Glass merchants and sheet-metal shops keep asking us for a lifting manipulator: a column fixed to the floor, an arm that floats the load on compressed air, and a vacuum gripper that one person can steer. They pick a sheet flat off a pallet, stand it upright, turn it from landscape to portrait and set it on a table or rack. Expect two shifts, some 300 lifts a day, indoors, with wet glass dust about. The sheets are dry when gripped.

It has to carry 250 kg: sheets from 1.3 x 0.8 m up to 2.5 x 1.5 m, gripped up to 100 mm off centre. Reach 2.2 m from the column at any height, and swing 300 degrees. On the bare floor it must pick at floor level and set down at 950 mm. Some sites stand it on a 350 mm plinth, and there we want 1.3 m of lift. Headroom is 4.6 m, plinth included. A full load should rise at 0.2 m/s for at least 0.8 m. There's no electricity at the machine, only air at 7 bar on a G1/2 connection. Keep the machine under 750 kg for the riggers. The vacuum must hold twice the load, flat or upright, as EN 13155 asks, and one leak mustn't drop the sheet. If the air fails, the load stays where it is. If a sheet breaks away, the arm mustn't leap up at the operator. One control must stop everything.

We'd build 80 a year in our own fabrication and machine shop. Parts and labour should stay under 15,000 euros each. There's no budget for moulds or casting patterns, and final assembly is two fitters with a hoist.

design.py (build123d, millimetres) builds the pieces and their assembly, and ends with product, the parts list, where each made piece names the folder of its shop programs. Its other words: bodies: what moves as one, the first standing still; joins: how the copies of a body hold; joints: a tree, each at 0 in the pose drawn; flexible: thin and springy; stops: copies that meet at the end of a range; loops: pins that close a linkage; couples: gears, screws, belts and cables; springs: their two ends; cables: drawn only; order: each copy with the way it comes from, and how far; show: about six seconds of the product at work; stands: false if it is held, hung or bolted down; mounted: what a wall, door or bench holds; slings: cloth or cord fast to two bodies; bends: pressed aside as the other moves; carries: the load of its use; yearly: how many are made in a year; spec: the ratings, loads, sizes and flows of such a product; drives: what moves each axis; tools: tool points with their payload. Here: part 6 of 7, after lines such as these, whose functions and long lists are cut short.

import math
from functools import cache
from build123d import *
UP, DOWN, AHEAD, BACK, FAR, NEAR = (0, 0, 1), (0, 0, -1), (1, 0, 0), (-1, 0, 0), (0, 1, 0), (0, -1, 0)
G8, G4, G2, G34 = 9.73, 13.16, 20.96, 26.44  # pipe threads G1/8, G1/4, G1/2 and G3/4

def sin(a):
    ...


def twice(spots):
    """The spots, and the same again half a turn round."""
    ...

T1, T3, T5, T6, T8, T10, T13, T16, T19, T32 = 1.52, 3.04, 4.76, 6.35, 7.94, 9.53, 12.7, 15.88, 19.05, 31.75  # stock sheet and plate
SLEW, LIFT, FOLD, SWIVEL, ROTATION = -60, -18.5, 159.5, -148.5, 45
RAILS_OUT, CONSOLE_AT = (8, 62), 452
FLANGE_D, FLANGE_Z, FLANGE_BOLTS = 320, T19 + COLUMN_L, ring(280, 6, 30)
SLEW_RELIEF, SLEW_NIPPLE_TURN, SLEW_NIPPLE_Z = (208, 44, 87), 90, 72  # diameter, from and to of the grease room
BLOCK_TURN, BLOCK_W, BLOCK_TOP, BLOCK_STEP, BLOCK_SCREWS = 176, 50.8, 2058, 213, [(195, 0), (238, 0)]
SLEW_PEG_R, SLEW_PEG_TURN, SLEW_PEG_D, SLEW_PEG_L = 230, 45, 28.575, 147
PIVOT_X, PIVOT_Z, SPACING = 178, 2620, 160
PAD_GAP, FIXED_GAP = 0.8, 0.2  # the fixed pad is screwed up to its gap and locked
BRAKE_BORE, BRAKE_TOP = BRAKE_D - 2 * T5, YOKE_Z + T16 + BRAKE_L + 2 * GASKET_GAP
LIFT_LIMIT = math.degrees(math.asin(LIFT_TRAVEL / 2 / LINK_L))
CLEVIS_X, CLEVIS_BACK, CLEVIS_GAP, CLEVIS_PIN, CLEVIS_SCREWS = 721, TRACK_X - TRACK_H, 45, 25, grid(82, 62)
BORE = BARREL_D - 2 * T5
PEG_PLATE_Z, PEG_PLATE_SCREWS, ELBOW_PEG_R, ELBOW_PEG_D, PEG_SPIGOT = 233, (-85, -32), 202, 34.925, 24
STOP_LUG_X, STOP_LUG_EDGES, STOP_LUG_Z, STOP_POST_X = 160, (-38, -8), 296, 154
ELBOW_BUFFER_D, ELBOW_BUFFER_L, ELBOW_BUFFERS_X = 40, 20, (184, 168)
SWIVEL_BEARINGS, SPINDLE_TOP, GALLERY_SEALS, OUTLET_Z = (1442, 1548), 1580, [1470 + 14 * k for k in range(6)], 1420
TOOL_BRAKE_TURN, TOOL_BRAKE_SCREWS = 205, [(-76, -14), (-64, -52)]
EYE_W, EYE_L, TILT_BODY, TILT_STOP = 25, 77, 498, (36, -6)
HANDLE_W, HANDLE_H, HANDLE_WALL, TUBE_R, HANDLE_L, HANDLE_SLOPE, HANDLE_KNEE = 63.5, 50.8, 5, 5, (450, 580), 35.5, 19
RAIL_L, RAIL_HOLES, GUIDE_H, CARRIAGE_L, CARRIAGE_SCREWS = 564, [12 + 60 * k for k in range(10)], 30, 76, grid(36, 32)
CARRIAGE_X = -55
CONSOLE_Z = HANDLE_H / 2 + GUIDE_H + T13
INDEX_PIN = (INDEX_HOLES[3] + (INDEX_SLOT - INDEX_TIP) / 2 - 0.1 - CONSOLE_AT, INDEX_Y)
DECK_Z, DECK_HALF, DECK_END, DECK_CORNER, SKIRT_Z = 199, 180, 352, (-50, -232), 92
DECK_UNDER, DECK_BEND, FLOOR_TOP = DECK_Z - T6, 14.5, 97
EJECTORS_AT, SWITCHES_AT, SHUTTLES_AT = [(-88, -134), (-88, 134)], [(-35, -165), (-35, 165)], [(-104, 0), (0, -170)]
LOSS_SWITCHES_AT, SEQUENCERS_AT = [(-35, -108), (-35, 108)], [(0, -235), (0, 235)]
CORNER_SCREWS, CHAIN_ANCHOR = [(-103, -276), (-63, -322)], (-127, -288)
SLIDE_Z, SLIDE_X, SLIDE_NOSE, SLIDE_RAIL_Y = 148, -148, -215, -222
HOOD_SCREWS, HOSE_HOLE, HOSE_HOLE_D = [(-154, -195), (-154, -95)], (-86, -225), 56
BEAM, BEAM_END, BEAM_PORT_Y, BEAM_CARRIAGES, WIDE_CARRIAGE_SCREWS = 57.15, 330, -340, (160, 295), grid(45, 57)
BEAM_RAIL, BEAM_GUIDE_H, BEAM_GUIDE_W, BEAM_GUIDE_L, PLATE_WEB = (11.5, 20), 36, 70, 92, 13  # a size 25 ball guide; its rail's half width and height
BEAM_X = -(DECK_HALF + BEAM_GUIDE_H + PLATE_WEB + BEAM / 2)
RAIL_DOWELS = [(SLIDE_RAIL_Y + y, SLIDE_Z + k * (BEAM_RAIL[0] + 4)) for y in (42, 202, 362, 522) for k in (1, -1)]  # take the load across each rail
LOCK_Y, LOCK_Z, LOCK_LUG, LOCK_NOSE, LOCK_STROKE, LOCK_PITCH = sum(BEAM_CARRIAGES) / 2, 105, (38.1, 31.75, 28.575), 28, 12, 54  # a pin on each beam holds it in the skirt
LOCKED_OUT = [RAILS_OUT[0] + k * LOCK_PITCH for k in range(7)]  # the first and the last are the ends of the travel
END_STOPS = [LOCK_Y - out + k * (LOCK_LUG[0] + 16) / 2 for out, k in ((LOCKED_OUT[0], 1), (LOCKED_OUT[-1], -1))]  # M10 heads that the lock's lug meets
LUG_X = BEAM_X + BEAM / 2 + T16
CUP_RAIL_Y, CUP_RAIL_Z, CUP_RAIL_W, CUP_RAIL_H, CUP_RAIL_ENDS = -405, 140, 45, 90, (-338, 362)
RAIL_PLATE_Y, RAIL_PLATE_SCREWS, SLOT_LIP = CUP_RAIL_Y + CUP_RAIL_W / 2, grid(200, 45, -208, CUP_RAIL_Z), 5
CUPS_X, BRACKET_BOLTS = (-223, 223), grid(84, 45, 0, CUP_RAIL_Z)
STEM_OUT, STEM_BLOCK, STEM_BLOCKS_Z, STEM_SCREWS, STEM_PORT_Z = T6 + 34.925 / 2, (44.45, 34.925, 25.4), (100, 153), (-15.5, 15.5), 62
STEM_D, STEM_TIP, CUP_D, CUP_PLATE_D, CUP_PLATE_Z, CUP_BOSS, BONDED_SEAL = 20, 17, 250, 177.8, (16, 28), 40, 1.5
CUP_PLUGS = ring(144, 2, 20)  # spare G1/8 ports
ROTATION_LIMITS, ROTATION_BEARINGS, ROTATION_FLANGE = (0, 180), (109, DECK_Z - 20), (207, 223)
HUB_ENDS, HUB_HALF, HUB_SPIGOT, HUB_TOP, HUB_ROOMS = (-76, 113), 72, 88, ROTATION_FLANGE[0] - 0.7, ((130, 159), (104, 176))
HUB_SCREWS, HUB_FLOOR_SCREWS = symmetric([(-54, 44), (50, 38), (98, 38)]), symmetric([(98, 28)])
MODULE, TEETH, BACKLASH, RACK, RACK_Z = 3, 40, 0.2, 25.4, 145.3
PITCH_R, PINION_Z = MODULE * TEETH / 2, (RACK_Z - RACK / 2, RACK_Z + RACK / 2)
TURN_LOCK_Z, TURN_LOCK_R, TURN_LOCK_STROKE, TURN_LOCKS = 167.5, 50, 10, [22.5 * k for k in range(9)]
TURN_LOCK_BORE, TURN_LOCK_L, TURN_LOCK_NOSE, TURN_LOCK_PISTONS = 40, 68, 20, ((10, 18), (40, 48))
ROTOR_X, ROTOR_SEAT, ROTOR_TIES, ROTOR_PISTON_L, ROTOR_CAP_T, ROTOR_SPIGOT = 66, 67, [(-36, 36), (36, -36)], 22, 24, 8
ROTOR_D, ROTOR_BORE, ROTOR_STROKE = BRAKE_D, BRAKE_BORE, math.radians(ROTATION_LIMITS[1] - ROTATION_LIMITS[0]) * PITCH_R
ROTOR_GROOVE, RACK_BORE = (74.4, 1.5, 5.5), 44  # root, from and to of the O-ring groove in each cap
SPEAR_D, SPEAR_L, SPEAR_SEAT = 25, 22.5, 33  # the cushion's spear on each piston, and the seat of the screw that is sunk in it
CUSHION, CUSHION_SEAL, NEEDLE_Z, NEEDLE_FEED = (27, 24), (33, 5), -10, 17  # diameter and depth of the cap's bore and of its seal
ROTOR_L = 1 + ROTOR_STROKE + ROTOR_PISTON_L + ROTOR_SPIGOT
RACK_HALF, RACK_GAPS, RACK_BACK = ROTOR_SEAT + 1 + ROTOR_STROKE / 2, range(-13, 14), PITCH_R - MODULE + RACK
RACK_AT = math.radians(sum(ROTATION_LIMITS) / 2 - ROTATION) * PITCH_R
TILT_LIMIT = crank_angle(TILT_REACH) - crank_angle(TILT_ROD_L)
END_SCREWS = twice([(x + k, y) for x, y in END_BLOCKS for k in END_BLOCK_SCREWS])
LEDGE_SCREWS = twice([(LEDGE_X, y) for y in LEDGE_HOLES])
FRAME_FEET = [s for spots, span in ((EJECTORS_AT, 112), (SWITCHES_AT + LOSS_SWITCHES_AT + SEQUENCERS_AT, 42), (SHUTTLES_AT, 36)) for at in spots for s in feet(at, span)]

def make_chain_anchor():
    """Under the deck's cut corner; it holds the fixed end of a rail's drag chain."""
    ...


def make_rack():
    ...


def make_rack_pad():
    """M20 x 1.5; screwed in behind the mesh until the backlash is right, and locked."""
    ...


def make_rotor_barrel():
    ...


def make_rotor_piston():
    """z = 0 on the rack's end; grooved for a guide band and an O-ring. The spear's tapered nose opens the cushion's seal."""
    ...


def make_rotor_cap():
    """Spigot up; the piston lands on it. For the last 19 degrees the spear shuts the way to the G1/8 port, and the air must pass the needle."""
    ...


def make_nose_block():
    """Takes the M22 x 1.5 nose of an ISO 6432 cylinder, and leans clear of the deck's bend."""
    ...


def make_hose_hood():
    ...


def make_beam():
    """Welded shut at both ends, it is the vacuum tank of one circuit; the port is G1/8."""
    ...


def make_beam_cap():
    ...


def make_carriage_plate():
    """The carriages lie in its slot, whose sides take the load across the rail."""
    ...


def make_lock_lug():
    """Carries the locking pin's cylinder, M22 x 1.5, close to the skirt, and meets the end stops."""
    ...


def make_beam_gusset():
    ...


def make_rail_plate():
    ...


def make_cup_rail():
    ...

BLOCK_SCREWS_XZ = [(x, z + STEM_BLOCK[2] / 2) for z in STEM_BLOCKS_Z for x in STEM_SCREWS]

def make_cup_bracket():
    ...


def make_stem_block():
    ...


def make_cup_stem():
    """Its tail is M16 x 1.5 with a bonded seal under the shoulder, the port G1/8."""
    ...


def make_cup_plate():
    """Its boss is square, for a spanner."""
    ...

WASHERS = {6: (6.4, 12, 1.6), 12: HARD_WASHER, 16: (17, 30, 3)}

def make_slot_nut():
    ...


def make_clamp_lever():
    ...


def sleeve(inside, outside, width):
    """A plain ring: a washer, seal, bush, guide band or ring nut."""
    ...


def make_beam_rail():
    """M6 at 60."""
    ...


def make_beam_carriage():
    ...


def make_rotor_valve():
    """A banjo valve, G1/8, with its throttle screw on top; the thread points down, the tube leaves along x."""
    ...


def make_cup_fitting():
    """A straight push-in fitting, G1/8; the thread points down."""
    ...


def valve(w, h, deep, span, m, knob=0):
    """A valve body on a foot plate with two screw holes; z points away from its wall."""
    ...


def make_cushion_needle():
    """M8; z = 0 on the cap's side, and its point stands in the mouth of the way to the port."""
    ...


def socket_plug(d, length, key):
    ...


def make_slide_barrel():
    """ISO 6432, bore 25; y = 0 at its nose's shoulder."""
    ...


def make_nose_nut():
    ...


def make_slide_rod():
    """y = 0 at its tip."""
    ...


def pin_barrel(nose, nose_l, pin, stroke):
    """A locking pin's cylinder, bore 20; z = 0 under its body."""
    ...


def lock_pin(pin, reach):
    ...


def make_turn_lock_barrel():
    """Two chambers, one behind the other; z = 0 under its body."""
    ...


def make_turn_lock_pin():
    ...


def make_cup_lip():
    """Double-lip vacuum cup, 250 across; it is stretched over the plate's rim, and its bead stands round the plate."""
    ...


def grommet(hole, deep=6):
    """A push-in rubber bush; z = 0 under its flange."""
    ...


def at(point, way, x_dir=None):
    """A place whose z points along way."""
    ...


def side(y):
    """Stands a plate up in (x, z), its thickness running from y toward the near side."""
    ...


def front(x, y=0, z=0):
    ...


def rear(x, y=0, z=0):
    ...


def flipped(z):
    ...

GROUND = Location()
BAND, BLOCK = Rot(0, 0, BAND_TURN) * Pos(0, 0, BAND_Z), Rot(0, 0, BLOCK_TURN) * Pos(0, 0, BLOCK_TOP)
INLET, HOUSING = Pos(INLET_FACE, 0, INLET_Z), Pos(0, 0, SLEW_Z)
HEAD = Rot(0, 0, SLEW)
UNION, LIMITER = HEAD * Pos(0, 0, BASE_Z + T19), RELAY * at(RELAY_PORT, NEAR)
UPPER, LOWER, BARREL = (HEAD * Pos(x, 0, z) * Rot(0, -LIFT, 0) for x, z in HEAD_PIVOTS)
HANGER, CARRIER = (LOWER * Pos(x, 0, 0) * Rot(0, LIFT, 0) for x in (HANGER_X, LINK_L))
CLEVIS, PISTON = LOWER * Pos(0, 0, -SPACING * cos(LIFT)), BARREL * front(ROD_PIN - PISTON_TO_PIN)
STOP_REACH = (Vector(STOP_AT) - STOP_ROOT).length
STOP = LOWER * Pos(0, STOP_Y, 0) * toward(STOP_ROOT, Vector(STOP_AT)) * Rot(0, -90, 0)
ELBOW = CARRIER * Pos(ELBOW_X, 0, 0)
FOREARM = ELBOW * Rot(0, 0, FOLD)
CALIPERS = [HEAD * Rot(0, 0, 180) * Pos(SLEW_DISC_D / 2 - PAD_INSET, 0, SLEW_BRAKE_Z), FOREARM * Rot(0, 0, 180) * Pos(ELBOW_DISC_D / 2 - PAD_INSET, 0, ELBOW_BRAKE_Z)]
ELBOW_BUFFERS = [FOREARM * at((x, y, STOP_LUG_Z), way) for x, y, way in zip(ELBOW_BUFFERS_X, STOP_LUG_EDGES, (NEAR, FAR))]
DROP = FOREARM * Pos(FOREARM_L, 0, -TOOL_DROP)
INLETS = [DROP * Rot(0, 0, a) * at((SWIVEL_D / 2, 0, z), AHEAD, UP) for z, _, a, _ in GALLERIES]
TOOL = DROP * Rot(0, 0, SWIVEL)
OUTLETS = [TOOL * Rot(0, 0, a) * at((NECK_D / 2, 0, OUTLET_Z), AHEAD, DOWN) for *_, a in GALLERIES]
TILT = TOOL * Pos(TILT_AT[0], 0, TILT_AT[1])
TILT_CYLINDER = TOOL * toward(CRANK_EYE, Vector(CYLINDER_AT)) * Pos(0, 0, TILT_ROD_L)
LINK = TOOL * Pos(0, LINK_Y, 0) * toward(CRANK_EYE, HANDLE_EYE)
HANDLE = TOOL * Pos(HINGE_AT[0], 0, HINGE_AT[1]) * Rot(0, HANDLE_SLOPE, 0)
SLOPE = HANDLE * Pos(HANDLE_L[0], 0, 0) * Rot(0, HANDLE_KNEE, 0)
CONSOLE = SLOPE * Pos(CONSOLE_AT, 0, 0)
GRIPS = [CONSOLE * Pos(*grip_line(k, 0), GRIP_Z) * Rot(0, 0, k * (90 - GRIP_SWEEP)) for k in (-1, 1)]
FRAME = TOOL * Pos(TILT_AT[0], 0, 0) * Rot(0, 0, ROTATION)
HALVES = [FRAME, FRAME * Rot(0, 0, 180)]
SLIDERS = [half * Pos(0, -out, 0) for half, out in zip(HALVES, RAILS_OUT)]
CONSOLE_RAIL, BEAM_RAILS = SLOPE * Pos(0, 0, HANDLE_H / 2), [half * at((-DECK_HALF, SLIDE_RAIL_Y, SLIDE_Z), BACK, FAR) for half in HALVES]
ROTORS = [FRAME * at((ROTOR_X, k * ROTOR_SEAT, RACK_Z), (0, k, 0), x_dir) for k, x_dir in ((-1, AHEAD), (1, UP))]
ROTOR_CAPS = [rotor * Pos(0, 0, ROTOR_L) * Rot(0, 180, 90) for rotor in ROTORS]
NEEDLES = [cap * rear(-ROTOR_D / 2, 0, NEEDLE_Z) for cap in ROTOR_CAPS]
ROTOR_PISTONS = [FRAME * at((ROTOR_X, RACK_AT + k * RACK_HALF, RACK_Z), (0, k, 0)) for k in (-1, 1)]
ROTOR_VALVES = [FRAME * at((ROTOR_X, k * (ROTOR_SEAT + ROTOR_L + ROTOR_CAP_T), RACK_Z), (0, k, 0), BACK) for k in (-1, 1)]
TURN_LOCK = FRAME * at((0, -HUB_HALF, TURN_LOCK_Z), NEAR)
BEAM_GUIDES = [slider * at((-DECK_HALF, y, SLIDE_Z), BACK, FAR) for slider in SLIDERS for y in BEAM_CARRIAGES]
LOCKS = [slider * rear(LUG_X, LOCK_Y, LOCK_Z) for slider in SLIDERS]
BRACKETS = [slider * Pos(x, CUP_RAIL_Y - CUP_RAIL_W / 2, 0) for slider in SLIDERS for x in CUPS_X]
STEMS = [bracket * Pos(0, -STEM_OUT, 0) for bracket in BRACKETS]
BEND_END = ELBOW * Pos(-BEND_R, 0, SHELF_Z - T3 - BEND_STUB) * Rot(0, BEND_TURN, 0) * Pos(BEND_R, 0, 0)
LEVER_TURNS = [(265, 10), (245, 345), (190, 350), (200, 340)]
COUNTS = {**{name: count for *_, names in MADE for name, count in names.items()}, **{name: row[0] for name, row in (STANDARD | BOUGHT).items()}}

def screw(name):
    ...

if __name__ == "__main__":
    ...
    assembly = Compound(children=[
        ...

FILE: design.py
        *[half * Pos(0, 0, DECK_UNDER - T1) * make_chain_anchor() for half in HALVES],  # Chain anchor
        *[FRAME * Pos(x, y, DECK_Z) * screw("Corner screw") for x, y in twice(CORNER_SCREWS)],  # Corner screw
        *[FRAME * Pos(x, y, 0) * flipped(DECK_UNDER - T1) * screw("Corner nut") for x, y in twice(CORNER_SCREWS)],  # Corner nut
        *[FRAME * Pos(x, y, 0) * flipped(FLOOR_TOP - T5) * screw("Floor screw") for x, y in END_SCREWS],  # Floor screw
        *[FRAME * Pos(x, y, 0) * flipped(FLOOR_TOP - T5) * screw("Ledge screw") for x, y in LEDGE_SCREWS + HUB_FLOOR_SCREWS],  # Ledge screw
        FRAME * Pos(0, RACK_AT, 0) * make_rack(),  # Rack-1
        FRAME * front(RACK_BACK + 0.05, 0, RACK_Z) * make_rack_pad(),  # Rack pad-1
        FRAME * front(HUB_ENDS[1], 0, RACK_Z) * screw("Rack pad nut"),  # Rack pad nut-1
        *[place * make_rotor_piston() for place in ROTOR_PISTONS],  # Rotor piston
        *[place * Pos(0, 0, 3.1) * sleeve(ROTOR_BORE - 3.1, ROTOR_BORE - 0.1, 7.8) for place in ROTOR_PISTONS],  # Rotor band
        *[place * Pos(0, 0, 16) * screw("Rotor seal") for place in ROTOR_PISTONS],  # Rotor seal
        *[place * Pos(0, 0, SPEAR_SEAT) * sleeve(10.7, 16, BONDED_SEAL) for place in ROTOR_PISTONS],  # Rack screw seal
        *[place * Pos(0, 0, SPEAR_SEAT + BONDED_SEAL) * screw("Rack screw") for place in ROTOR_PISTONS],  # Rack screw
        *[place * make_rotor_barrel() for place in ROTORS],  # Rotor barrel
        *[place * make_rotor_cap() for place in ROTOR_CAPS],  # Rotor cap
        *[place * Pos(0, 0, sum(ROTOR_GROOVE[1:]) / 2) * screw("Rotor cap seal") for place in ROTOR_CAPS],  # Rotor cap seal
        *[place * flipped(ROTOR_SPIGOT) * sleeve(SPEAR_D - 0.4, *CUSHION_SEAL) for place in ROTOR_CAPS],  # Cushion seal
        *[place * make_cushion_needle() for place in NEEDLES],  # Cushion needle
        *[place * Pos(x, y, ROTOR_L + ROTOR_CAP_T + 12) * screw("Rotor tie") for place in ROTORS for x, y in ROTOR_TIES],  # Rotor tie
        *[place * Pos(x, y, ROTOR_L + ROTOR_CAP_T) * screw("Rotor nut") for place in ROTORS for x, y in ROTOR_TIES],  # Rotor nut
        *[place * make_rotor_valve() for place in ROTOR_VALVES],  # Rotor valve
        TURN_LOCK * make_turn_lock_barrel(),  # Turn lock barrel-1
        TURN_LOCK * make_turn_lock_pin(),  # Turn lock pin-1
        *[FRAME * Pos(x, y, FLOOR_TOP) * valve(40, 100, 45, 112, 4) for x, y in EJECTORS_AT],  # Ejector
        *[FRAME * Pos(x, y, FLOOR_TOP) * valve(26, 30, 34, 42, 4, 14) for x, y in SWITCHES_AT + LOSS_SWITCHES_AT],  # Vacuum switch
        *[FRAME * Pos(x, y, FLOOR_TOP) * valve(16, 24, 24, 36, 4) for x, y in SHUTTLES_AT],  # Shuttle valve
        *[FRAME * Pos(x, y, FLOOR_TOP + 4) * screw("Ejector screw") for x, y in FRAME_FEET],  # Ejector screw
        *[place * make_beam_rail() for place in BEAM_RAILS],  # Beam rail
        *[place * Pos(x, 0, BEAM_RAIL[1] - 9) * screw("Beam rail screw") for place in BEAM_RAILS for x in RAIL_HOLES],  # Beam rail screw
        *[half * front(-DECK_HALF - 4, y, z) * screw("Rail dowel") for half in HALVES for y, z in RAIL_DOWELS],  # Rail dowel
        *[half * rear(-DECK_HALF, y, LOCK_Z) * screw("End stop") for half in HALVES for y in END_STOPS],  # End stop
        FRAME * Pos(*HOSE_HOLE, DECK_Z) * grommet(HOSE_HOLE_D),  # Deck grommet-1
        FRAME * make_hose_hood(),  # Hose hood-1
        *[FRAME * Pos(x, y, DECK_Z + T1) * screw("Hood screw") for x, y in HOOD_SCREWS],  # Hood screw
        *[half * Pos(SLIDE_X, 0, 0) * side(SLIDE_NOSE) * make_nose_block() for half in HALVES],  # Nose block
        *[half * Pos(SLIDE_X, SLIDE_NOSE, SLIDE_Z) * make_slide_barrel() for half in HALVES],  # Slide barrel
        *[half * at((SLIDE_X, SLIDE_NOSE - T13, SLIDE_Z), NEAR, AHEAD) * make_nose_nut() for half in HALVES],  # Nose nut

        *[slider * Pos(SLIDE_X, RAIL_PLATE_Y, SLIDE_Z) * make_slide_rod() for slider in SLIDERS],  # Slide rod
        *[slider * at((SLIDE_X, RAIL_PLATE_Y + T8, SLIDE_Z), FAR) * screw("Slide nut") for slider in SLIDERS],  # Slide nut
        *[place * make_beam_carriage() for place in BEAM_GUIDES],  # Beam carriage
        *[place * Pos(x, y, 0) * flipped(BEAM_GUIDE_H - 10) * screw("Guide block screw") for place in BEAM_GUIDES for x, y in WIDE_CARRIAGE_SCREWS],  # Guide block screw
        *[slider * front(BEAM_X + BEAM / 2) * make_carriage_plate() for slider in SLIDERS],  # Carriage plate
        *[slider * front(LUG_X, LOCK_Y, LOCK_Z) * make_lock_lug() for slider in SLIDERS],  # Lock lug
        *[place * pin_barrel(22, LOCK_NOSE, 12, LOCK_STROKE) for place in LOCKS],  # Lock barrel
        *[place * lock_pin(12, LOCK_NOSE + LOCK_STROKE - 1) for place in LOCKS],  # Lock pin
        *[slider * Pos(BEAM_X, 0, SLIDE_Z) * make_beam() for slider in SLIDERS],  # Beam
        *[slider * Pos(BEAM_X, 0, SLIDE_Z) * side(BEAM_END + T3) * make_beam_cap() for slider in SLIDERS],  # Beam cap
        *[slider * Pos(BEAM_X, BEAM_PORT_Y, 0) * flipped(SLIDE_Z - BEAM / 2) * make_cup_fitting() for slider in SLIDERS],  # Beam fitting
        *[slider * Pos(BEAM_X + BEAM / 2, y, SLIDE_Z + BEAM / 2) * side(T6 / 2) * make_beam_gusset() for slider in SLIDERS for y in BEAM_CARRIAGES],  # Beam gusset
        *[slider * side(RAIL_PLATE_Y + T8) * make_rail_plate() for slider in SLIDERS],  # Rail plate
        *[slider * at((x, RAIL_PLATE_Y + T8, z), FAR) * screw("Rail plate screw") for slider in SLIDERS for x, z in RAIL_PLATE_SCREWS],  # Rail plate screw
        *[slider * at((x, RAIL_PLATE_Y - SLOT_LIP, z), FAR, AHEAD) * make_slot_nut() for slider in SLIDERS for x, z in RAIL_PLATE_SCREWS],  # Rail slot nut
        *[slider * Pos(0, CUP_RAIL_Y, CUP_RAIL_Z) * make_cup_rail() for slider in SLIDERS],  # Cup rail
        *[place * side(0) * make_cup_bracket() for place in BRACKETS],  # Cup bracket
        *[place * at((x, SLOT_LIP, z), NEAR, AHEAD) * make_slot_nut() for place in BRACKETS for x, z in BRACKET_BOLTS],  # Bracket slot nut
        *[place * Pos(x, 0, z) * side(-T6) * screw("Bracket screw") for place in BRACKETS for x, z in BRACKET_BOLTS[::2]],  # Bracket screw
        *[place * Pos(x, 0, z) * side(-T6) * Rot(0, 0, a) * make_clamp_lever() for place, turns in zip(BRACKETS, LEVER_TURNS) for (x, z), a in zip(BRACKET_BOLTS[1::2], turns)],  # Clamp lever
        *[place * Pos(0, 0, z) * make_stem_block() for place in STEMS for z in STEM_BLOCKS_Z],  # Stem block
        *[place * at((x, -STEM_BLOCK[1] / 2, z), NEAR) * screw("Stem screw") for place in STEMS for x, z in BLOCK_SCREWS_XZ],  # Stem screw
        *[place * make_cup_stem() for place in STEMS],  # Cup stem
        *[place * front(28.575 / 2, 0, STEM_PORT_Z) * make_cup_fitting() for place in STEMS],  # Cup fitting
        *[place * Pos(0, 0, CUP_BOSS - BONDED_SEAL) * sleeve(16.7, 24, BONDED_SEAL) for place in STEMS],  # Stem seal
        *[place * make_cup_plate() for place in STEMS],  # Cup plate
        *[place * Pos(x, y, CUP_PLATE_Z[1]) * socket_plug(G8, 8, 5) for place in STEMS for x, y in CUP_PLUGS],  # Cup plug
        *[place * make_cup_lip() for place in STEMS],  # Cup lip
    ])

# ---------------------------------------------------------------- the product


def copies(text):
    """'Gusset, Beam-2, Rail screw-1..8': a name alone stands for all its copies, '@name' for a group."""
    found = []
    for item in text.split(", "):
        name, _, numbers = item.partition("-")
        first, _, last = numbers.partition("..")
        found += [item] if item[0] == "@" else [f"{name}-{k}" for k in range(int(first or 1), int(last or first or COUNTS[name]) + 1)]
    return found


def share(text, k, parts=2):
    """The k-th share of each name's copies, where so many like units have them."""
    return ", ".join(f"{name}-{k * COUNTS[name] // parts + 1}..{(k + 1) * COUNTS[name] // parts}" for name in text.split(", "))


def spot(frame, point=(0, 0, 0)):
    return [round(v, 4) for v in (frame * Pos(point)).position]


def way(frame, direction, length=1):
    return [round(v * length, 6) for v in ((frame * Pos(direction)).position - frame.position).normalized()]


def join(how, pairs):
    """'A: B, C; D: E' joins A to B and C, and D to E; lists of one length are joined copy by copy."""
    found = []
    for pair in pairs.split("; "):
        first, second = (copies(part) for part in pair.split(": "))
        found += [[first[k * len(first) // len(second)], b, how] for k, b in enumerate(second)]
    return found


def hinge(name, on, moves, frame, axis, travel=None, **more):
    return {"name": name, "type": "hinge", "on": on, "moves": moves, "at": spot(frame), "axis": way(frame, axis), **({"range": [round(v, 2) for v in travel]} if travel else {}), **more}


def slide(*sizes, **more):
    return {**hinge(*sizes, **more), "type": "slide"}


def pin(a, b, frame):
    return {"between": [a, b], "at": spot(frame), "axis": way(frame, FAR)}


def put(text, frame=GROUND, direction=UP, travel=80, **more):
    return [{"put": copies(text), "from": way(frame, direction), "travel": travel, **more}]


def each(text, *how):
    """One after the other, all from the same side."""
    return [step for item in text.split(", ") for step in put(item, *how)]


def lead(text, frame, *moves, **more):
    return [{"put": copies(text), "path": [way(frame, move, Vector(move).length) for move in moves], **more}]


def spokes(name, frame, spots, rise):
    """Each copy comes in from outside at its own spot, and then along z."""
    return [step for copy, (x, y) in zip(copies(name), spots) for step in lead(copy, frame, (0, 0, rise), (x, y, 0))]


def sides(text, frame, travel=60, inward=False):
    """The near half of the copies from the near side, then the far half from the far side."""
    return [step for k, direction in enumerate((FAR, NEAR) if inward else (NEAR, FAR)) for step in put(share(text, k), frame, direction, travel)]


def group(name, *steps):
    return [{"group": name, "steps": [step for part in steps for step in part]}]


def hose(d, finish, *stations):
    return {"d": d, "finish": finish, "through": [[body, spot(frame, point), way(frame, direction)] for body, frame, point, direction in stations]}


CALIPER_BODY = "Yoke plate, Yoke rib, Yoke anvil, Brake barrel, Brake gasket, Brake spring, Brake cap, Fixed pad, Pad nut, Brake tie, Yoke screw, Brake elbow"
SLIDER_BODY = ("Slide rod, Slide nut, Beam carriage, Guide block screw, Carriage plate, Lock lug, Lock barrel, Beam, Beam cap, Beam fitting, Beam gusset, Rail plate, Rail plate screw, Rail slot nut, Cup rail, Cup bracket, Bracket slot nut, "
               "Bracket screw, Clamp lever, Stem block, Stem screw, Cup stem, Cup fitting, Stem seal, Cup plate, Cup plug, Cup lip")
BODIES = {
    "column": "Foot plate",
    "head": "Slew spindle, Slew bearing cone, Slew locknut, Head base, Head post, Post web, Head back, Brake lug, Hard washer-25..40, Peg arm bolt, Head bolt, Head nut, Peg arm, Slew peg, Slew peg screw, Head cheek, Cover pad, Cheek washer, "
            "Cheek bolt, Cheek nut, Cheek dowel, Head bearing outer, Head keeper, Receiver, Check valve, Receiver elbow, Receiver screw, Air set, Air set screw, Booster, Relay valve, Tool regulator, Brake valve, Booster screw, "
            "Supply union, Flow limiter, Pressure valve-1..2, Valve screw-17..20, Outer shield-1..6, Grommet-1, " + share(CALIPER_BODY, 0),
    "slew brake piston": share("Brake piston, Brake seal, Brake rod seal, Moving pad", 0),
    "upper link": "Upper tube, Tube cap, Grommet-2, Hose collar, Link grommet, Upper shaft, Upper sleeve, Upper pin, Upper bearing inner, Head bearing inner-1, Head bearing inner-4, Shim-1, Shim-4, Shim-7..8, "
                  "Inner shield-1, Inner shield-4, Inner shield-7..8",
    "lower link": "Side bar, Link stub, Hanger stub-1..2, End block, Link doubler, Cross tube, Track cheek, Track plate, Track rail, Track screw, Lower bearing outer, Link keeper, Fork base, Fork ear, Nut bar, Fork screw, "
                  "Head bearing inner-2, Head bearing inner-5, Shim-2, Shim-5, Inner shield-2, Inner shield-5, Outer shield-7..8, Hanger bearing inner-1, Hanger bearing inner-3, Circlip-1, Circlip-3",
    "near hanger": share("Hanger, Hanger bearing outer", 0),
    "far hanger": share("Hanger, Hanger bearing outer", 1),
    "stop rod": "Stop eye, Stop rod, Eye nut, Stop buffer, Stop washer, Stop nut",
    "trunnion": "Stop trunnion, Shoulder screw",
    "lift cylinder": "Cylinder shaft, Cylinder screw, Rear cap, Barrel, Cap seal, Front cap, Cradle plate, Cradle lug, Hanger stub-3..4, Cradle screw, Tie rod, Tie nut, Cylinder nose, Nose screw, Rod bush, Rod gaiter, "
                     "Gaiter clip, Silencer, Flow fuse, Blocking valve, Dump valve, Landing valve, Head bearing inner-3, Head bearing inner-6, Shim-3, Shim-6, Inner shield-3, Inner shield-6, "
                     "Hanger bearing inner-2, Hanger bearing inner-4, Circlip-2, Circlip-4",
    "piston": "Piston, Piston rod, Piston nut, Tail seal, Stop tube, Piston seal, Guide band",
    "clevis": "Track carriage, Clevis base, Clevis ear, Clevis pin, End disc-4, Disc screw-4, Clevis screw",
    "carrier": "Carrier cheek, Carrier boss, Lower shelf, Upper shelf, Lower pin, Lower bearing inner, Bearing flange, Outer shield-9..10, Upper bearing outer, Flange screw, Elbow housing, Elbow nipple, "
               "Elbow bearing cup, Neck bearing cup, Elbow seal, "
               "Elbow bottom screw, Elbow shroud, Shroud screw, Disc seat, Elbow top screw, Elbow disc, Elbow disc screw, Stop post, Peg plate, Peg plate screw, Elbow peg, Elbow peg screw, Elbow cover, Cover screw, Hose bend, Conduit bush",
    "forearm": "Elbow spindle, Elbow bearing cone, Neck bearing cone, Elbow locknut, Stop lug, Elbow buffer, Forearm, Tail plate, Forearm saddle, Drop flange, Swivel housing, Swivel bolt, Swivel nut, Swivel disc, Swivel disc screw, "
               "Swivel bearing cup, Swivel elbow-1, Pilot elbow-1..4, Grommet-3, Brake grommet, " + share(CALIPER_BODY, 1),
    "elbow brake piston": share("Brake piston, Brake seal, Brake rod seal, Moving pad", 1),
    "tool": "Swivel spindle, Swivel bearing cone, Swivel locknut, Gallery seal, Bore plug, Swivel elbow-2, Pilot elbow-5..8, Neck screw, Top block, Tool caliper, Caliper screw, Side plate, Far side plate, Block side screw, "
            "Block top screw, Spine, Spine screw, Hose clip, Clip screw, Hatch, Hatch screw, Side lug, Lug screw, Low pane, High pane, Pane screw, Front cover, Front cover screw, Bumper plate, Bumper, Bumper nut, Bumper screw, "
            "Tilt housing, Tilt housing screw, Tilt bearing outer, Cross pin, Pin spacer, End disc-1..3, Disc screw-1..3, Hinge disc, Hinge washer, Hinge bolt, Box bracket, Valve box, Valve plate, Box screw, Pilot regulator, Control regulator, "
            "Logic block, Selector valve, Vacuum alarm, Release timer, Valve island, Valve screw-1..16, Box lid, Lid screw, Pressure gauge, Vacuum gauge, Balance indicator, Pressure gauge nut, Vacuum gauge nut, Panel nut-1, Conduit elbow, Conduit nut",
    "tilt cylinder": "Tilt barrel",
    "tilt rod": "Tilt rod, Rod end-1, Tilt stop plate, Level rod, Level nut",
    "link rod": "Link rod, Link nut, Rod end-2..3",

    "handle": "Upper handle, Lower handle, Hinge sleeve, Hinge collar, Handle lug, Handle pin, End disc-6, Disc screw-6, Chain tray, Upper duct, Lower duct, Duct screw, Index strip, Strip screw, Console chain, Chain screw, Chain nut, "
              "Hinge bush, Ball rail, Rail screw, Console washer-5..6, Rail end screw",
    "console": "Console carriage, Console plate, Carriage screw, Console shell, Console washer-1..4, Console screw, Index barrel, Grip bar, Grip, Grip washer, Grip screw, Faceplate, Face screw, Button, Button nut, Selector, Panel nut-2..3, "
               "Balance regulator, Regulator nut, Balance knob, Chain end, Chain end screw",
    "index pin": "Index pin",
    "crank": "Tilt shaft, Tilt bearing inner, Crank, Crank pin, End disc-5, Disc screw-5, Rotation spindle, Rotation bearing cone, Key, Pinion, Rotation locknut",
    "cup frame": "Deck, Ledge, Rotation hub, Rotation bearing cup, Rotation seal, Hub screw, Hub cover, Hub cover screw, Floor, End spacer, Deck screw, Chain anchor, Corner screw, Corner nut, Floor screw, Ledge screw, Rack pad, Rack pad nut, "
                 "Rotor barrel, Rotor cap, Rotor cap seal, Cushion seal, Cushion needle, Rotor tie, Rotor nut, Rotor valve, Turn lock barrel, Ejector, Vacuum switch, Pressure valve-3..4, Shuttle valve, Ejector screw, Deck grommet, Hose hood, Hood screw, "
                 "Nose block, Slide barrel, Nose nut, Beam rail, Beam rail screw, Rail dowel, End stop",
    "rack": "Rack, Rotor piston, Rotor band, Rotor seal, Rack screw seal, Rack screw",
    "turn lock pin": "Turn lock pin",
    "near rail": share(SLIDER_BODY, 0) + ", End disc-7..8, Disc screw-7..8",
    "far rail": share(SLIDER_BODY, 1) + ", End disc-9..10, Disc screw-9..10",
    "near lock pin": "Lock pin-1",
    "far lock pin": "Lock pin-2",
}

WELDS = ("Column: Foot plate, Gusset, Column flange, Inlet socket; Foot plate: Gusset; Fork base: Fork ear; Elbow cover: Hose bend; Stop band: Stop arm; Head base: Head post, Post web, Brake lug; Head post: Post web; "
         "Head back: Head post; Head cheek: Cover pad; Upper tube: Hose collar; "
         "Yoke plate: Yoke rib; Yoke anvil: Yoke rib; Upper tube: Tube cap, Upper shaft, Upper sleeve; Side bar: Link stub; Side bar: Hanger stub-1..2; Side bar: End block; Side bar: Link doubler; Cross tube: Link doubler, Track cheek, Track plate; "
         "Track plate: Track cheek; Cradle plate: Cradle lug; Cradle lug: Hanger stub-3..4; Clevis base: Clevis ear; Carrier cheek: Carrier boss; Lower shelf: Carrier cheek; Upper shelf: Carrier cheek, Stop post; "
         "Elbow spindle: Tail plate, Forearm saddle; Forearm: Stop lug, Tail plate, Forearm saddle, Drop flange; Upper handle: Lower handle, Hinge sleeve, Handle lug; Lower handle: Chain tray; Hinge sleeve: Hinge collar; "
         "Tilt shaft: Crank; Rotation spindle: Crank; Beam: Carriage plate; Beam: Rail plate; Beam: Beam gusset; Beam: Beam cap; Carriage plate: Beam gusset; Carriage plate: Lock lug; Deck: Ledge")
PRESSED = ("Foot plate: Grout cap; Slew housing: Slew bearing cup, Slew seal; Elbow housing: Elbow bearing cup, Neck bearing cup, Elbow seal; Swivel housing: Swivel bearing cup; Hub cover: Rotation bearing cup-1; "
           "Rotation hub: Rotation bearing cup-2, Rotation seal; Head cheek: Head bearing outer; Head cheek: Cheek dowel; Deck: Rail dowel; Hinge sleeve: Hinge bush; "
           "Upper shaft: Head bearing inner-1, Head bearing inner-4; Link stub: Head bearing inner-2, Head bearing inner-5; Cylinder shaft: Head bearing inner-3, Head bearing inner-6; "
           "Hanger stub: Hanger bearing inner-1, Hanger bearing inner-3, Hanger bearing inner-2, Hanger bearing inner-4; Hanger: Hanger bearing outer; "
           "Upper sleeve: Upper pin; Upper pin: Upper bearing inner; Bearing flange: Upper bearing outer; Carrier cheek: Lower pin; Lower pin: Lower bearing inner; End block: Lower bearing outer; "
           "Rotor cap: Cushion seal; Piston: Stop tube; Cylinder nose: Rod bush, Rod gaiter; Piston rod: Rod gaiter; Stop rod: Stop buffer; Tilt housing: Tilt bearing outer; Tilt shaft: Tilt bearing inner; Grip bar: Grip; Cup plate: Cup lip; "
           "Balance regulator: Balance knob; Head back: Grommet-1; Tube cap-1: Grommet-2; Hose collar: Link grommet; Forearm: Grommet-3, Brake grommet; Deck: Deck grommet; Hose bend: Conduit bush")

PEG_MEETS = math.degrees(math.asin((BLOCK_W + SLEW_PEG_D) / 2 / SLEW_PEG_R))
SLEW_RANGE = [BLOCK_TURN - SLEW - SLEW_PEG_TURN + a for a in (PEG_MEETS - 360, -PEG_MEETS)]
LIFT_RANGE = [-LIFT_LIMIT - LIFT, LIFT_LIMIT - LIFT]
STROKE_RANGE = [SPACING * (sin(LIFT + a) - sin(LIFT)) for a in LIFT_RANGE]
FOLD_RANGE = [math.degrees(math.asin((ELBOW_BUFFER_L - STOP_LUG_EDGES[0] + ELBOW_PEG_D / 2) / ELBOW_PEG_R)) - FOLD, 0]
ROTATION_RANGE = [a - ROTATION for a in ROTATION_LIMITS]
RACK_RANGE = [-math.radians(angle) * PITCH_R for angle in reversed(ROTATION_RANGE)]
RAIL_ENDS = [RAIL_HOLES[0] + (WASHERS[6][1] + CARRIAGE_L) / 2, RAIL_HOLES[-1] - (WASHERS[6][1] + CARRIAGE_L) / 2]  # where the carriage meets an end screw's washer
CONSOLE_RANGE = [x - CONSOLE_AT - CARRIAGE_X for x in RAIL_ENDS]
SLIDE_RANGES = [[LOCKED_OUT[0] - out, LOCKED_OUT[-1] - out] for out in RAILS_OUT]
CLEAR_OF_ALL = {"lift": 35, "elbow": -80}
LIFT_LINE, TOOL_LINE, CONTROL_LINE = 1.4, 1.0, 0.6  # MPa; the lift line is twice the highest pilot pressure
PIN_SPRING, TURN_LOCK_SPRING, BRAKE_SPRING = 20, 100, 3500  # N: in each small locking pin, in the turn lock, and in each brake when it is off (3100 when it is on)


def thrust(bore, pressure, rod_d=0):
    return math.pi / 4 * (bore**2 - rod_d**2) * pressure


# Slew, elbow and swivel are pushed by hand, and parked by their air brakes.
JOINTS = [
    hinge("slew", "column", "head", HOUSING, UP, SLEW_RANGE, after={"lift": 35}),
    hinge("lift", "head", "lower link", LOWER, NEAR, LIFT_RANGE, after={"elbow": -80}, holds_by="load"),
    hinge("upper pivot", "head", "upper link", UPPER, NEAR),
    hinge("carrier pivot", "lower link", "carrier", CARRIER, NEAR),
    hinge("cylinder pivot", "head", "lift cylinder", BARREL, NEAR),
    hinge("near hanger pivot", "lower link", "near hanger", HANGER, NEAR),
    hinge("far hanger pivot", "lower link", "far hanger", HANGER, NEAR),
    slide("piston stroke", "lift cylinder", "piston", PISTON, UP, STROKE_RANGE),
    slide("track", "lower link", "clevis", CLEVIS * Pos(CLEVIS_BACK, 0, 0), UP),
    hinge("stop pivot", "upper link", "stop rod", STOP, NEAR),
    slide("stop slide", "stop rod", "trunnion", STOP * Pos(STOP_REACH, 0, 0), AHEAD),
    hinge("elbow", "carrier", "forearm", ELBOW, UP, FOLD_RANGE, after={"lift": 35}),
    hinge("swivel", "forearm", "tool", TOOL * Pos(0, 0, SWIVEL_BEARINGS[0]), UP, after=CLEAR_OF_ALL),
    hinge("tilt", "tool", "crank", TILT, FAR, (0, TILT_LIMIT), after=CLEAR_OF_ALL),
    hinge("tilt cylinder pivot", "tool", "tilt cylinder", TILT_CYLINDER, FAR),
    slide("tilt stroke", "tilt cylinder", "tilt rod", TILT_CYLINDER * Pos(0, 0, -TILT_BODY), DOWN),
    hinge("handle hinge", "tool", "handle", HANDLE, FAR),
    hinge("link eye", "crank", "link rod", LINK, FAR),
    slide("index", "console", "index pin", CONSOLE * Pos(*INDEX_PIN, CONSOLE_Z), UP, (0, 10)),
    slide("console slide", "handle", "console", CONSOLE * Pos(CARRIAGE_X, 0, HANDLE_H / 2), AHEAD, CONSOLE_RANGE, after={"index": 10}, holds_by=copies("Index pin, Index strip")),
    slide("turn lock", "cup frame", "turn lock pin", TURN_LOCK, UP, (0, TURN_LOCK_STROKE)),
    hinge("rotation", "crank", "cup frame", FRAME * Pos(0, 0, DECK_UNDER), UP, ROTATION_RANGE, after={"turn lock": TURN_LOCK_STROKE, **CLEAR_OF_ALL}, holds_by=copies("Turn lock pin, Pinion")),
    slide("rack stroke", "cup frame", "rack", FRAME * Pos(ROTOR_X, 0, RACK_Z), FAR, RACK_RANGE, after={"turn lock": TURN_LOCK_STROKE, **CLEAR_OF_ALL}),
    *(slide(f"{name} lock", f"{name} rail", f"{name} lock pin", place, UP, (0, LOCK_STROKE)) for name, place in zip(("near", "far"), LOCKS)),
    *(slide(f"{name} rail slide", "cup frame", f"{name} rail", half * Pos(-DECK_HALF, 0, SLIDE_Z), NEAR, travel, after={f"{name} lock": LOCK_STROKE, **CLEAR_OF_ALL}, holds_by=[lock, "Deck-1"])
      for name, half, travel, lock in zip(("near", "far"), HALVES, SLIDE_RANGES, copies("Lock pin"))),
    *(slide(f"{name} brake", on, f"{name} brake piston", place, DOWN, (0, PAD_GAP)) for name, on, place in zip(("slew", "elbow"), ("head", "forearm"), CALIPERS)),
]

STOPS = [("slew", SLEW_RANGE[0], "Slew peg, Stop block"), ("slew", SLEW_RANGE[1], "Slew peg, Stop block"), ("lift", LIFT_RANGE[0], "Stop trunnion, Stop buffer-2"), ("lift", LIFT_RANGE[1], "Stop trunnion, Stop buffer-1"),
         ("piston stroke", STROKE_RANGE[0], "Stop trunnion, Stop buffer-2"), ("piston stroke", STROKE_RANGE[1], "Stop trunnion, Stop buffer-1"),
         ("elbow", FOLD_RANGE[0], "Elbow buffer-1, Elbow peg"), ("elbow", FOLD_RANGE[1], "Elbow buffer-2, Stop post"), ("tilt", 0, "Level rod, Tilt barrel"), ("tilt", TILT_LIMIT, "Tilt rod, Tilt barrel"),
         ("rotation", ROTATION_RANGE[0], "Rotor piston-2, Rotor cap-2"), ("rotation", ROTATION_RANGE[1], "Rotor piston-1, Rotor cap-1"),
         ("rack stroke", RACK_RANGE[0], "Rotor piston-1, Rotor cap-1"), ("rack stroke", RACK_RANGE[1], "Rotor piston-2, Rotor cap-2"),
         ("console slide", CONSOLE_RANGE[0], "Console carriage, Console washer-5"), ("console slide", CONSOLE_RANGE[1], "Console carriage, Console washer-6"),
         *((f"{name} rail slide", SLIDE_RANGES[k][end], f"Lock lug-{k + 1}, End stop-{2 * k + end + 1}") for k, name in enumerate(("near", "far")) for end in (0, 1)),
         ("slew brake", 0, "Brake piston-1, Brake cap-1"), ("elbow brake", 0, "Brake piston-2, Brake cap-2"), ("slew brake", PAD_GAP, "Moving pad-1, Slew disc"), ("elbow brake", PAD_GAP, "Moving pad-2, Elbow disc")]

# Joint, cylinder and piston, N m or N at the joint on the cylinder's weaker side (the lift and the tilt raise their load by pushing), speed.
# Under full load the lift needs 1.3 MPa, and takes 900 l/min at that speed: the booster gives 400 and the receiver the rest, for a lift of 0.9 m. The tilt's 0.14 m is the crank's lever with the sheet upright, where the load asks most.
DRIVES = [("piston stroke", "Barrel, Piston", thrust(BORE, LIFT_LINE), 35), ("tilt", "Tilt barrel, Tilt rod", thrust(100, TOOL_LINE) * 0.14, 18),
          ("rack stroke", "Rotor barrel-1, Rotor piston-1", thrust(ROTOR_BORE, TOOL_LINE), 31),  # 297 N m and 30 degrees a second at the frame; the other piston pushes it back
          ("turn lock", "Turn lock barrel, Turn lock pin", 2 * thrust(TURN_LOCK_BORE, TOOL_LINE, 10) - TURN_LOCK_SPRING, 100), ("index", "Index barrel, Index pin", thrust(16, CONTROL_LINE, 12) - PIN_SPRING, 100),
          *((f"{name} rail slide", share("Slide barrel, Slide rod", k), thrust(25, TOOL_LINE, 10), 100) for k, name in enumerate(("near", "far"))),
          *((f"{name} lock", share("Lock barrel, Lock pin", k), thrust(20, CONTROL_LINE, 12) - PIN_SPRING, 100) for k, name in enumerate(("near", "far"))),
          *((f"{name} brake", share("Brake barrel, Brake piston", k), thrust(BRAKE_BORE, TOOL_LINE, 20) - BRAKE_SPRING, 10) for k, name in enumerate(("slew", "elbow")))]


def caliper_steps(k):
    place, piston = CALIPERS[k], "Brake piston, Brake seal, Brake rod seal"
    return group(f"caliper {k + 1}", put(share("Yoke plate", k)), put(share("Yoke rib", k), place, DOWN), put(share("Yoke anvil", k), place, BACK),
                 lead(share("Fixed pad", k), place, (0, 0, 26), (-80, 0, 0)), put(share("Pad nut", k), place, DOWN, 20), put(f"Brake gasket-{2 * k + 1}"),
                 group(f"brake piston {k + 1}", put(share("Brake piston", k)), put(share("Brake seal", k), place, UP, 30), put(share("Brake rod seal", k), place, DOWN, 30)), put(f"@brake piston {k + 1}", place),
                 lead(share("Moving pad", k), place, (0, 0, -6.5), (-80, 0, 0), aside={copy: [0, 0, 20] for copy in copies(share(piston, k))}),
                 each(share("Brake barrel", k) + f", Brake gasket-{2 * k + 2}, " + share("Brake spring, Brake cap, Brake tie", k), place))


def caliper_fitting(k):
    return put(f"@caliper {k + 1}", CALIPERS[k], AHEAD, 120) + put(share("Yoke screw", k), CALIPERS[k], AHEAD, 30) + put(share("Brake elbow", k), CALIPERS[k], NEAR, 20)


def cheek_steps(k):
    out = (NEAR, FAR)[k]
    return (group(f"cheek {k + 1}", each(share("Head cheek, Cover pad", k), HEAD, out)) + put(f"@cheek {k + 1}", HEAD, out) + each(share("Cheek washer, Cheek bolt", k), HEAD, out)
            + put(share("Cheek nut", k), HEAD, (FAR, NEAR)[k], 30))


def head_bearing_steps(k):
    """Each bearing is drawn home alone, packed with grease, and then covered and kept."""
    out = (NEAR, FAR)[k]
    return [step for n in range(3 * k + 1, 3 * k + 4) for step in each(f"Inner shield-{n}, Shim-{n}", HEAD, out, 30) + put(f"Head bearing outer-{n}, Head bearing inner-{n}", HEAD, out, 30)
            + put(f"Outer shield-{n}", HEAD, out, 30)] + put(share("Head keeper", k), HEAD, out, 30)


def rotor_steps(k):
    place = ROTORS[k]
    return (group(f"rotor piston {k + 1}", put(share("Rotor piston", k)), put(share("Rotor seal", k), place, UP, 20), [{"put": copies(share("Rotor band", k)), "in_place": "opened"}])
            + group(f"rotor cap {k + 1}", put(share("Rotor cap", k)), each(share("Rotor cap seal, Cushion seal", k), place, DOWN, 20), put(share("Cushion needle", k), NEEDLES[k], UP, 30),
                    put(share("Rotor valve", k), place, UP, 20))
            + each(f"@rotor piston {k + 1}, " + share("Rack screw seal, Rack screw", k), place, UP, 70) + each(share("Rotor barrel, Rotor tie", k), place, UP, 240)
            + each(f"@rotor cap {k + 1}, " + share("Rotor nut", k), place, UP, 40))


def slider_steps(k):
    slider = SLIDERS[k]
    cups = [step for n in (2 * k, 2 * k + 1) for step in group(
        f"cup {n + 1}", put(f"Cup bracket-{n + 1}"), each(share("Stem block, Stem screw", n, 4), slider, NEAR), put(f"Cup stem-{n + 1}", slider, DOWN, 160), each(f"End disc-{n + 7}, Disc screw-{n + 7}"),
        put(f"Cup fitting-{n + 1}", slider, AHEAD, 20), each(share("Stem seal, Cup plate, Cup lip", n, 4), slider, DOWN), put(share("Cup plug", n, 4), slider, UP, 20))]
    return (put(share("Beam rail", k), slider, BACK) + put(share("Beam rail screw, Rail dowel", k) + f", End stop-{2 * k + 1}", slider, BACK, 40)
            + group(f"beam {k + 1}", put(share("Beam", k)), each(share("Carriage plate, Lock lug", k), slider, AHEAD), put(share("Beam gusset", k)), put(share("Rail plate", k), slider, NEAR),
                    put(share("Beam cap", k), slider, FAR), put(share("Beam fitting", k), slider, DOWN, 20), each(share("Beam carriage, Guide block screw", k), slider, AHEAD))
            + put(f"@beam {k + 1}", slider, NEAR, 600)
            + put(share("Lock barrel, Lock pin", k), slider, BACK, 70) + put(f"End stop-{2 * k + 2}", slider, BACK, 26)
            + group(f"cup rail {k + 1}", put(share("Cup rail", k)), *(put(name, slider, AHEAD, 720) for name in copies(share("Rail slot nut, Bracket slot nut", k))))
            + put(f"@cup rail {k + 1}", slider, NEAR) + put(share("Rail plate screw", k), slider, FAR, 25)
            + cups + put(f"@cup {2 * k + 1}", slider, NEAR) + put(f"@cup {2 * k + 2}", slider, NEAR) + each(share("Bracket screw, Clamp lever", k), slider, NEAR, 30))


ORDER = [
    *each("Anchor, Foot plate, Column, Gusset, Column flange"), *put("Inlet socket", GROUND, AHEAD), *each("Anchor washer, Anchor nut, Grout cap"), *put("Filter head, Filter bowl, Inlet valve", GROUND, AHEAD),
    *group("head", put("Head base"), put("Head post"), sides("Post web", HEAD, 40, True), put("Head back", HEAD, BACK), each("Brake lug, Slew spindle, Peg arm", HEAD, DOWN),
           *(lead(names, HEAD, (0, 0, rise), (220, 0, 0)) for names, rise in (("Hard washer-25..32", 10), ("Head bolt", 66), ("Peg arm bolt", 81), ("Supply union", 55))), put("Booster screw-9..11", travel=20),
           each("Hard washer-33..40, Head nut", HEAD, DOWN, 30)),
    *group("stop band", put("Stop band"), put("Stop arm", BLOCK, AHEAD)),
    *group("slew unit", put("Slew housing"), put("Slew bearing cup-2, Slew bearing cone-2"), put("@stop band", travel=130), put("Slew nipple", Rot(0, 0, SLEW_NIPPLE_TURN), AHEAD, 20), each("Slew seal, Slew disc, Slew disc screw"), put("@head", travel=200),
           put("Slew bearing cup-1, Slew bearing cone-1", HEAD, DOWN), each("Slew locknut, Slew flange, Hard washer-13..24, Slew housing screw", HEAD, DOWN)),
    *put("@slew unit"), *(step for names, rise in (("Hard washer-1..6", 5), ("Flange bolt", 71), ("Hard washer-7..12", -34), ("Flange nut", -30)) for step in spokes(names, GROUND, FLANGE_BOLTS, rise)),
    *put("Band bolt", BAND, FAR, 45), *put("Band nut", BAND, NEAR, 25),
    *put("Stop block", BLOCK, DOWN), *put("Block screw", travel=40), *put("Slew peg", HEAD, DOWN), *put("Slew peg screw", travel=45), *caliper_steps(0), *caliper_fitting(0),

    *group("piston", put("Piston"), put("Stop tube-1", BARREL, BACK), put("Stop tube-2", BARREL, AHEAD), group("piston rod", put("Piston rod"), put("Tail seal", BARREL, BACK, 50)),
           put("@piston rod", BARREL, AHEAD, 140), put("Piston nut", BARREL, BACK, 110), put("Piston seal", BARREL, BACK, 120), [{"put": copies("Guide band"), "in_place": "opened"}]),
    *group("front end", put("Cradle plate"), put("Cradle lug", BARREL, AHEAD), put("Hanger stub-3", BARREL, NEAR), put("Hanger stub-4", BARREL, FAR), put("Front cap", BARREL, BACK),
           each("Cradle screw, Cylinder nose, Rod bush, Silencer", BARREL, AHEAD), each("Nose screw, Cap seal-2", BARREL, BACK)),
    *group("cylinder", put("Rear cap"), each("Cylinder shaft, Cylinder screw, Flow fuse, Blocking valve, Dump valve, Landing valve", BARREL, BACK), each("Cap seal-1, Barrel, Tie rod", BARREL, AHEAD), put("@piston", BARREL, AHEAD, 400),
           put("@front end", BARREL, AHEAD, 260), put("Tie nut", BARREL, AHEAD, 25), each("Rod gaiter, Gaiter clip", BARREL, AHEAD, 200)),
    *group("clevis", put("Clevis base"), put("Clevis ear", CLEVIS, BACK), each("Track carriage, Clevis screw", CLEVIS, AHEAD)),
    *group("lower arm", put("Cross tube"), sides("Link doubler", LOWER), sides("Side bar", LOWER), put("End block", LOWER, AHEAD), sides("Track cheek", LOWER), put("Track plate", LOWER, BACK),
           put("Link stub-1, Hanger stub-1", LOWER, NEAR), put("Link stub-2, Hanger stub-2", LOWER, FAR), put("Track rail", LOWER, BACK), put("Track screw", LOWER, AHEAD, 30), put("@clevis", LOWER, DOWN, 200),
           put("@cylinder", LOWER, DOWN, 260), put("Clevis pin", LOWER, NEAR, 90), each("End disc-4, Disc screw-4", LOWER, FAR, 25),
           group("fork", put("Fork base"), sides("Fork ear", LOWER)), put("@fork", LOWER), put("Nut bar", LOWER, BACK, 350), each("Fork screw, Stop trunnion", LOWER), sides("Shoulder screw", LOWER),
           *(group(f"hanger {k + 1}", put(share("Hanger", k)), put(share("Hanger bearing outer, Hanger bearing inner", k), LOWER, out)) + put(f"@hanger {k + 1}", LOWER, out)
             + [{"put": copies(share("Circlip", k)), "in_place": "opened"}] for k, out in enumerate((NEAR, FAR)))),
    *group("upper link", put("Upper tube"), put("Upper shaft, Upper sleeve", UPPER, NEAR, 260), put("Hose collar", UPPER, DOWN), put("Tube cap-2", UPPER, AHEAD), each("Tube cap-1, Grommet-2", UPPER, BACK),
           put("Link grommet", UPPER, DOWN)),
    *cheek_steps(1), *lead("@upper link", HEAD, (0, -22, 0), (0, 0, 200)), *lead("@lower arm", LOWER, (0, -22, 0), (0, 0, -60), (300, 0, 0)), *head_bearing_steps(1), *put("Stop eye", HEAD, NEAR),
    *cheek_steps(0), *head_bearing_steps(0), *sides("Cheek dowel", HEAD, 40),
    *each("Eye nut, Stop washer-1, Stop buffer-1", HEAD, NEAR), *lead("Stop rod", STOP, (260, 0, 0), (0, 0, 80)), *each("Stop buffer-2, Stop washer-2, Stop nut", STOP, AHEAD, 130),
    *put("Receiver, Check valve", HEAD, BACK), *put("Receiver screw", HEAD, AHEAD, 28), *put("Receiver elbow"), *each("Air set, Air set screw", HEAD, NEAR),
    *put("Booster, Relay valve, Tool regulator, Brake valve, Pressure valve-1..2, Grommet-1", HEAD, BACK), *put("Booster screw-1..8, Valve screw-17..20", HEAD, BACK, 120), *put("Flow limiter", LIMITER, UP, 20),

    *group("carrier", put("Lower shelf"), put("Carrier cheek-1", CARRIER, NEAR), each("Upper shelf, Stop post"), put("Carrier cheek-2", CARRIER, FAR), sides("Carrier boss", CARRIER, 40, True)),
    *put("@carrier", LOWER, AHEAD, 240), *lead("Lower pin-1", CARRIER, (0, 82, 0), (120, 0, -120)), *lead("Lower pin-2", CARRIER, (0, -82, 0), (120, 0, -120)),
    *sides("Lower bearing outer, Lower bearing inner", CARRIER), *put("Outer shield-7", CARRIER, NEAR), *put("Outer shield-8", CARRIER, FAR),
    *sides("Link keeper", CARRIER), *sides("Upper pin", CARRIER),
    *(step for k, (out, inside) in enumerate(((NEAR, FAR), (FAR, NEAR))) for step in group(
        f"flange {k + 1}", put(share("Bearing flange", k)), put(f"Outer shield-{k + 9}", CARRIER, inside), put(share("Upper bearing outer, Upper bearing inner", k), CARRIER, inside))
      + each(f"Inner shield-{k + 7}, Shim-{k + 7}, @flange {k + 1}", CARRIER, out)), *sides("Flange screw", CARRIER),
    *group("elbow housing", put("Elbow housing"), put("Neck bearing cup, Neck bearing cone"), put("Elbow seal"), put("Elbow bearing cup, Elbow bearing cone", ELBOW, DOWN)),
    *put("@elbow housing", ELBOW, UP, 210), *put("Elbow bottom screw", ELBOW, DOWN, 40), *each("Elbow nipple, Elbow shroud, Shroud screw", ELBOW, AHEAD, 100),
    *each("Disc seat, Elbow top screw, Elbow disc, Elbow disc screw"),
    *group("forearm", put("Elbow spindle"), put("Tail plate, Forearm saddle"), put("Forearm", FOREARM, AHEAD, 130), put("Stop lug, Drop flange", DROP, DOWN),
           *(put(copy, place, UP, 20) for copy, place in zip(copies("Elbow buffer"), ELBOW_BUFFERS)),
           put("Brake grommet", FOREARM, FAR), put("Grommet-3", DROP, BACK)),
    *put("@forearm", travel=260), *put("Elbow locknut", ELBOW, DOWN, 40), *group("elbow cover", put("Elbow cover"), put("Hose bend", ELBOW, DOWN), put("Conduit bush", BEND_END, DOWN, 20)), *put("@elbow cover", ELBOW, DOWN, 30),
    *put("Cover screw", ELBOW, DOWN, 20), *caliper_steps(1), *caliper_fitting(1),
    *group("peg plate", put("Peg plate"), put("Elbow peg"), put("Elbow peg screw", ELBOW, DOWN)), *put("@peg plate", ELBOW, AHEAD, 200), *sides("Peg plate screw", ELBOW),

    *group("crank", put("Rotation spindle"), put("Crank"), put("Tilt shaft", TOOL, NEAR, 120)),
    *group("hub", put("Rotation hub"), put("Rotation bearing cup-2, Rotation bearing cone-2"), put("Rotation seal"), put("Rack", FRAME, FAR, 200), rotor_steps(0), rotor_steps(1),
           each("Rack pad, Rack pad nut", FRAME, AHEAD, 40)),
    *group("hub cover", put("Hub cover"), put("Rotation bearing cup-1, Rotation bearing cone-1", FRAME, DOWN)),
    *group("floor", put("Floor"), put("Ejector, Vacuum switch, Pressure valve-3..4, Shuttle valve"), put("Ejector screw")),
    *group("cup frame", put("Deck"), put("Ledge, Chain anchor", FRAME, DOWN), put("Corner screw"), put("Corner nut", FRAME, DOWN, 20),
           *(lead(copy, half, (15, 0, 0), (0, 0, -110)) for copy, half in zip(copies("Nose block"), HALVES)), put("Deck screw-9..12"), put("@hub", FRAME, DOWN, 120), put("Hub screw"), put("@crank", travel=120),
           *(lead(copy, half, (6, 0, 0), (0, 0, -100)) for copy, half in zip(copies("Key"), HALVES)), each("Pinion, @hub cover, Hub cover screw, Rotation locknut", FRAME, DOWN, 100),
           lead("Turn lock barrel, Turn lock pin", FRAME, (0, -42, 0), (-6, 0, 0), (0, 0, -130)), put("Deck grommet"),
           *(put(share("Slide barrel, Slide rod", k), half, FAR, 700) + put(share("Nose nut", k), half, NEAR, 240) + put(share("Slide nut", k), half, NEAR, 20) for k, half in enumerate(HALVES)),
           slider_steps(0), slider_steps(1), put("End spacer", FRAME, DOWN), put("Deck screw-1..8"), each("@floor, Floor screw, Ledge screw", FRAME, DOWN)),
    *(step for k, (name, inside, out) in enumerate((("Side plate", FAR, NEAR), ("Far side plate", NEAR, FAR))) for step in group(
        name.lower(), put(name), put(share("Tilt housing", k), TOOL, inside), put(share("Tilt bearing outer, Tilt bearing inner", k), TOOL, inside), put(share("Tilt housing screw", k), TOOL, out))),
    *group("tilt cylinder", put("Tilt barrel, Tilt rod"), put("Tilt stop plate", TILT_CYLINDER, DOWN), put("Rod end-1", TILT_CYLINDER, DOWN), put("Level nut", TILT_CYLINDER, UP, 20),
           put("Level rod", TILT_CYLINDER, DOWN, 180)),
    *group("link rod", put("Link rod"), each("Link nut-1, Rod end-2", LINK, DOWN), each("Link nut-2, Rod end-3", LINK)),
    *group("console", put("Console carriage"), each("Console plate, Carriage screw, Console shell, Console washer-1..4, Console screw", CONSOLE), put("Index barrel, Index pin", CONSOLE),
           *(each(share("Grip bar, Grip", k), grip, AHEAD, 130) for k, grip in enumerate(GRIPS)), each("Grip washer, Grip screw, Chain end, Chain end screw", CONSOLE, DOWN),
           group("faceplate", put("Faceplate"), put("Button, Selector", CONSOLE), put("Balance regulator, Balance knob", CONSOLE), put("Button nut, Panel nut-2..3, Regulator nut", CONSOLE, DOWN)),
           each("@faceplate, Face screw", CONSOLE)),
    *group("handle", put("Upper handle"), put("Lower handle", SLOPE, AHEAD), put("Hinge sleeve", HANDLE, NEAR, 120), put("Handle lug", HANDLE, DOWN), put("Chain tray", SLOPE, NEAR), sides("Hinge collar, Hinge bush", HANDLE, 30),
           each("Ball rail, Rail screw, Console chain, Chain screw", SLOPE), put("Chain nut", SLOPE, DOWN), each("Lower duct, Duct screw-3..4", SLOPE), put("@console", SLOPE, AHEAD, 300), each("Console washer-5..6, Rail end screw", SLOPE),
           put("Index strip", SLOPE, DOWN), put("Strip screw", SLOPE, FAR)),
    *group("swivel", put("Swivel spindle"), put("Bore plug"), put("Swivel bearing cone-1", travel=150), each(", ".join(copies("Gallery seal")), GROUND, UP, 115),
           group("swivel housing", put("Swivel housing"), put("Swivel bearing cup-1", DROP, DOWN), each("Swivel disc, Swivel disc screw", DROP, DOWN),
                 *(put(copy, place) for copy, place in zip(copies("Swivel elbow-1, Pilot elbow-1..3"), INLETS))),
           put("Top block", TOOL, DOWN), put("Neck screw"), *(put(copy, place) for copy, place in zip(copies("Swivel elbow-2, Pilot elbow-5..8"), OUTLETS)),
           put("@swivel housing", travel=160), put("Swivel bearing cup-2, Swivel bearing cone-2"), put("Swivel locknut"),
           put("Tool caliper", TOOL * Rot(0, 0, TOOL_BRAKE_TURN), AHEAD), put("Caliper screw", travel=25)),
    *group("valve box", put("Valve box"), put("Conduit elbow", TOOL, DOWN), put("Conduit nut", TOOL, UP, 20)),
    *group("valves", put("Valve plate"), put("Pilot regulator, Control regulator, Selector valve, Vacuum alarm, Release timer, Logic block, Valve island", TOOL, AHEAD, 100), put("Valve screw-1..16", TOOL, AHEAD, 100)),
    *group("lid", put("Box lid"), put("Pressure gauge, Vacuum gauge, Balance indicator", TOOL, AHEAD), put("Pressure gauge nut, Vacuum gauge nut, Panel nut-1", TOOL, BACK)),
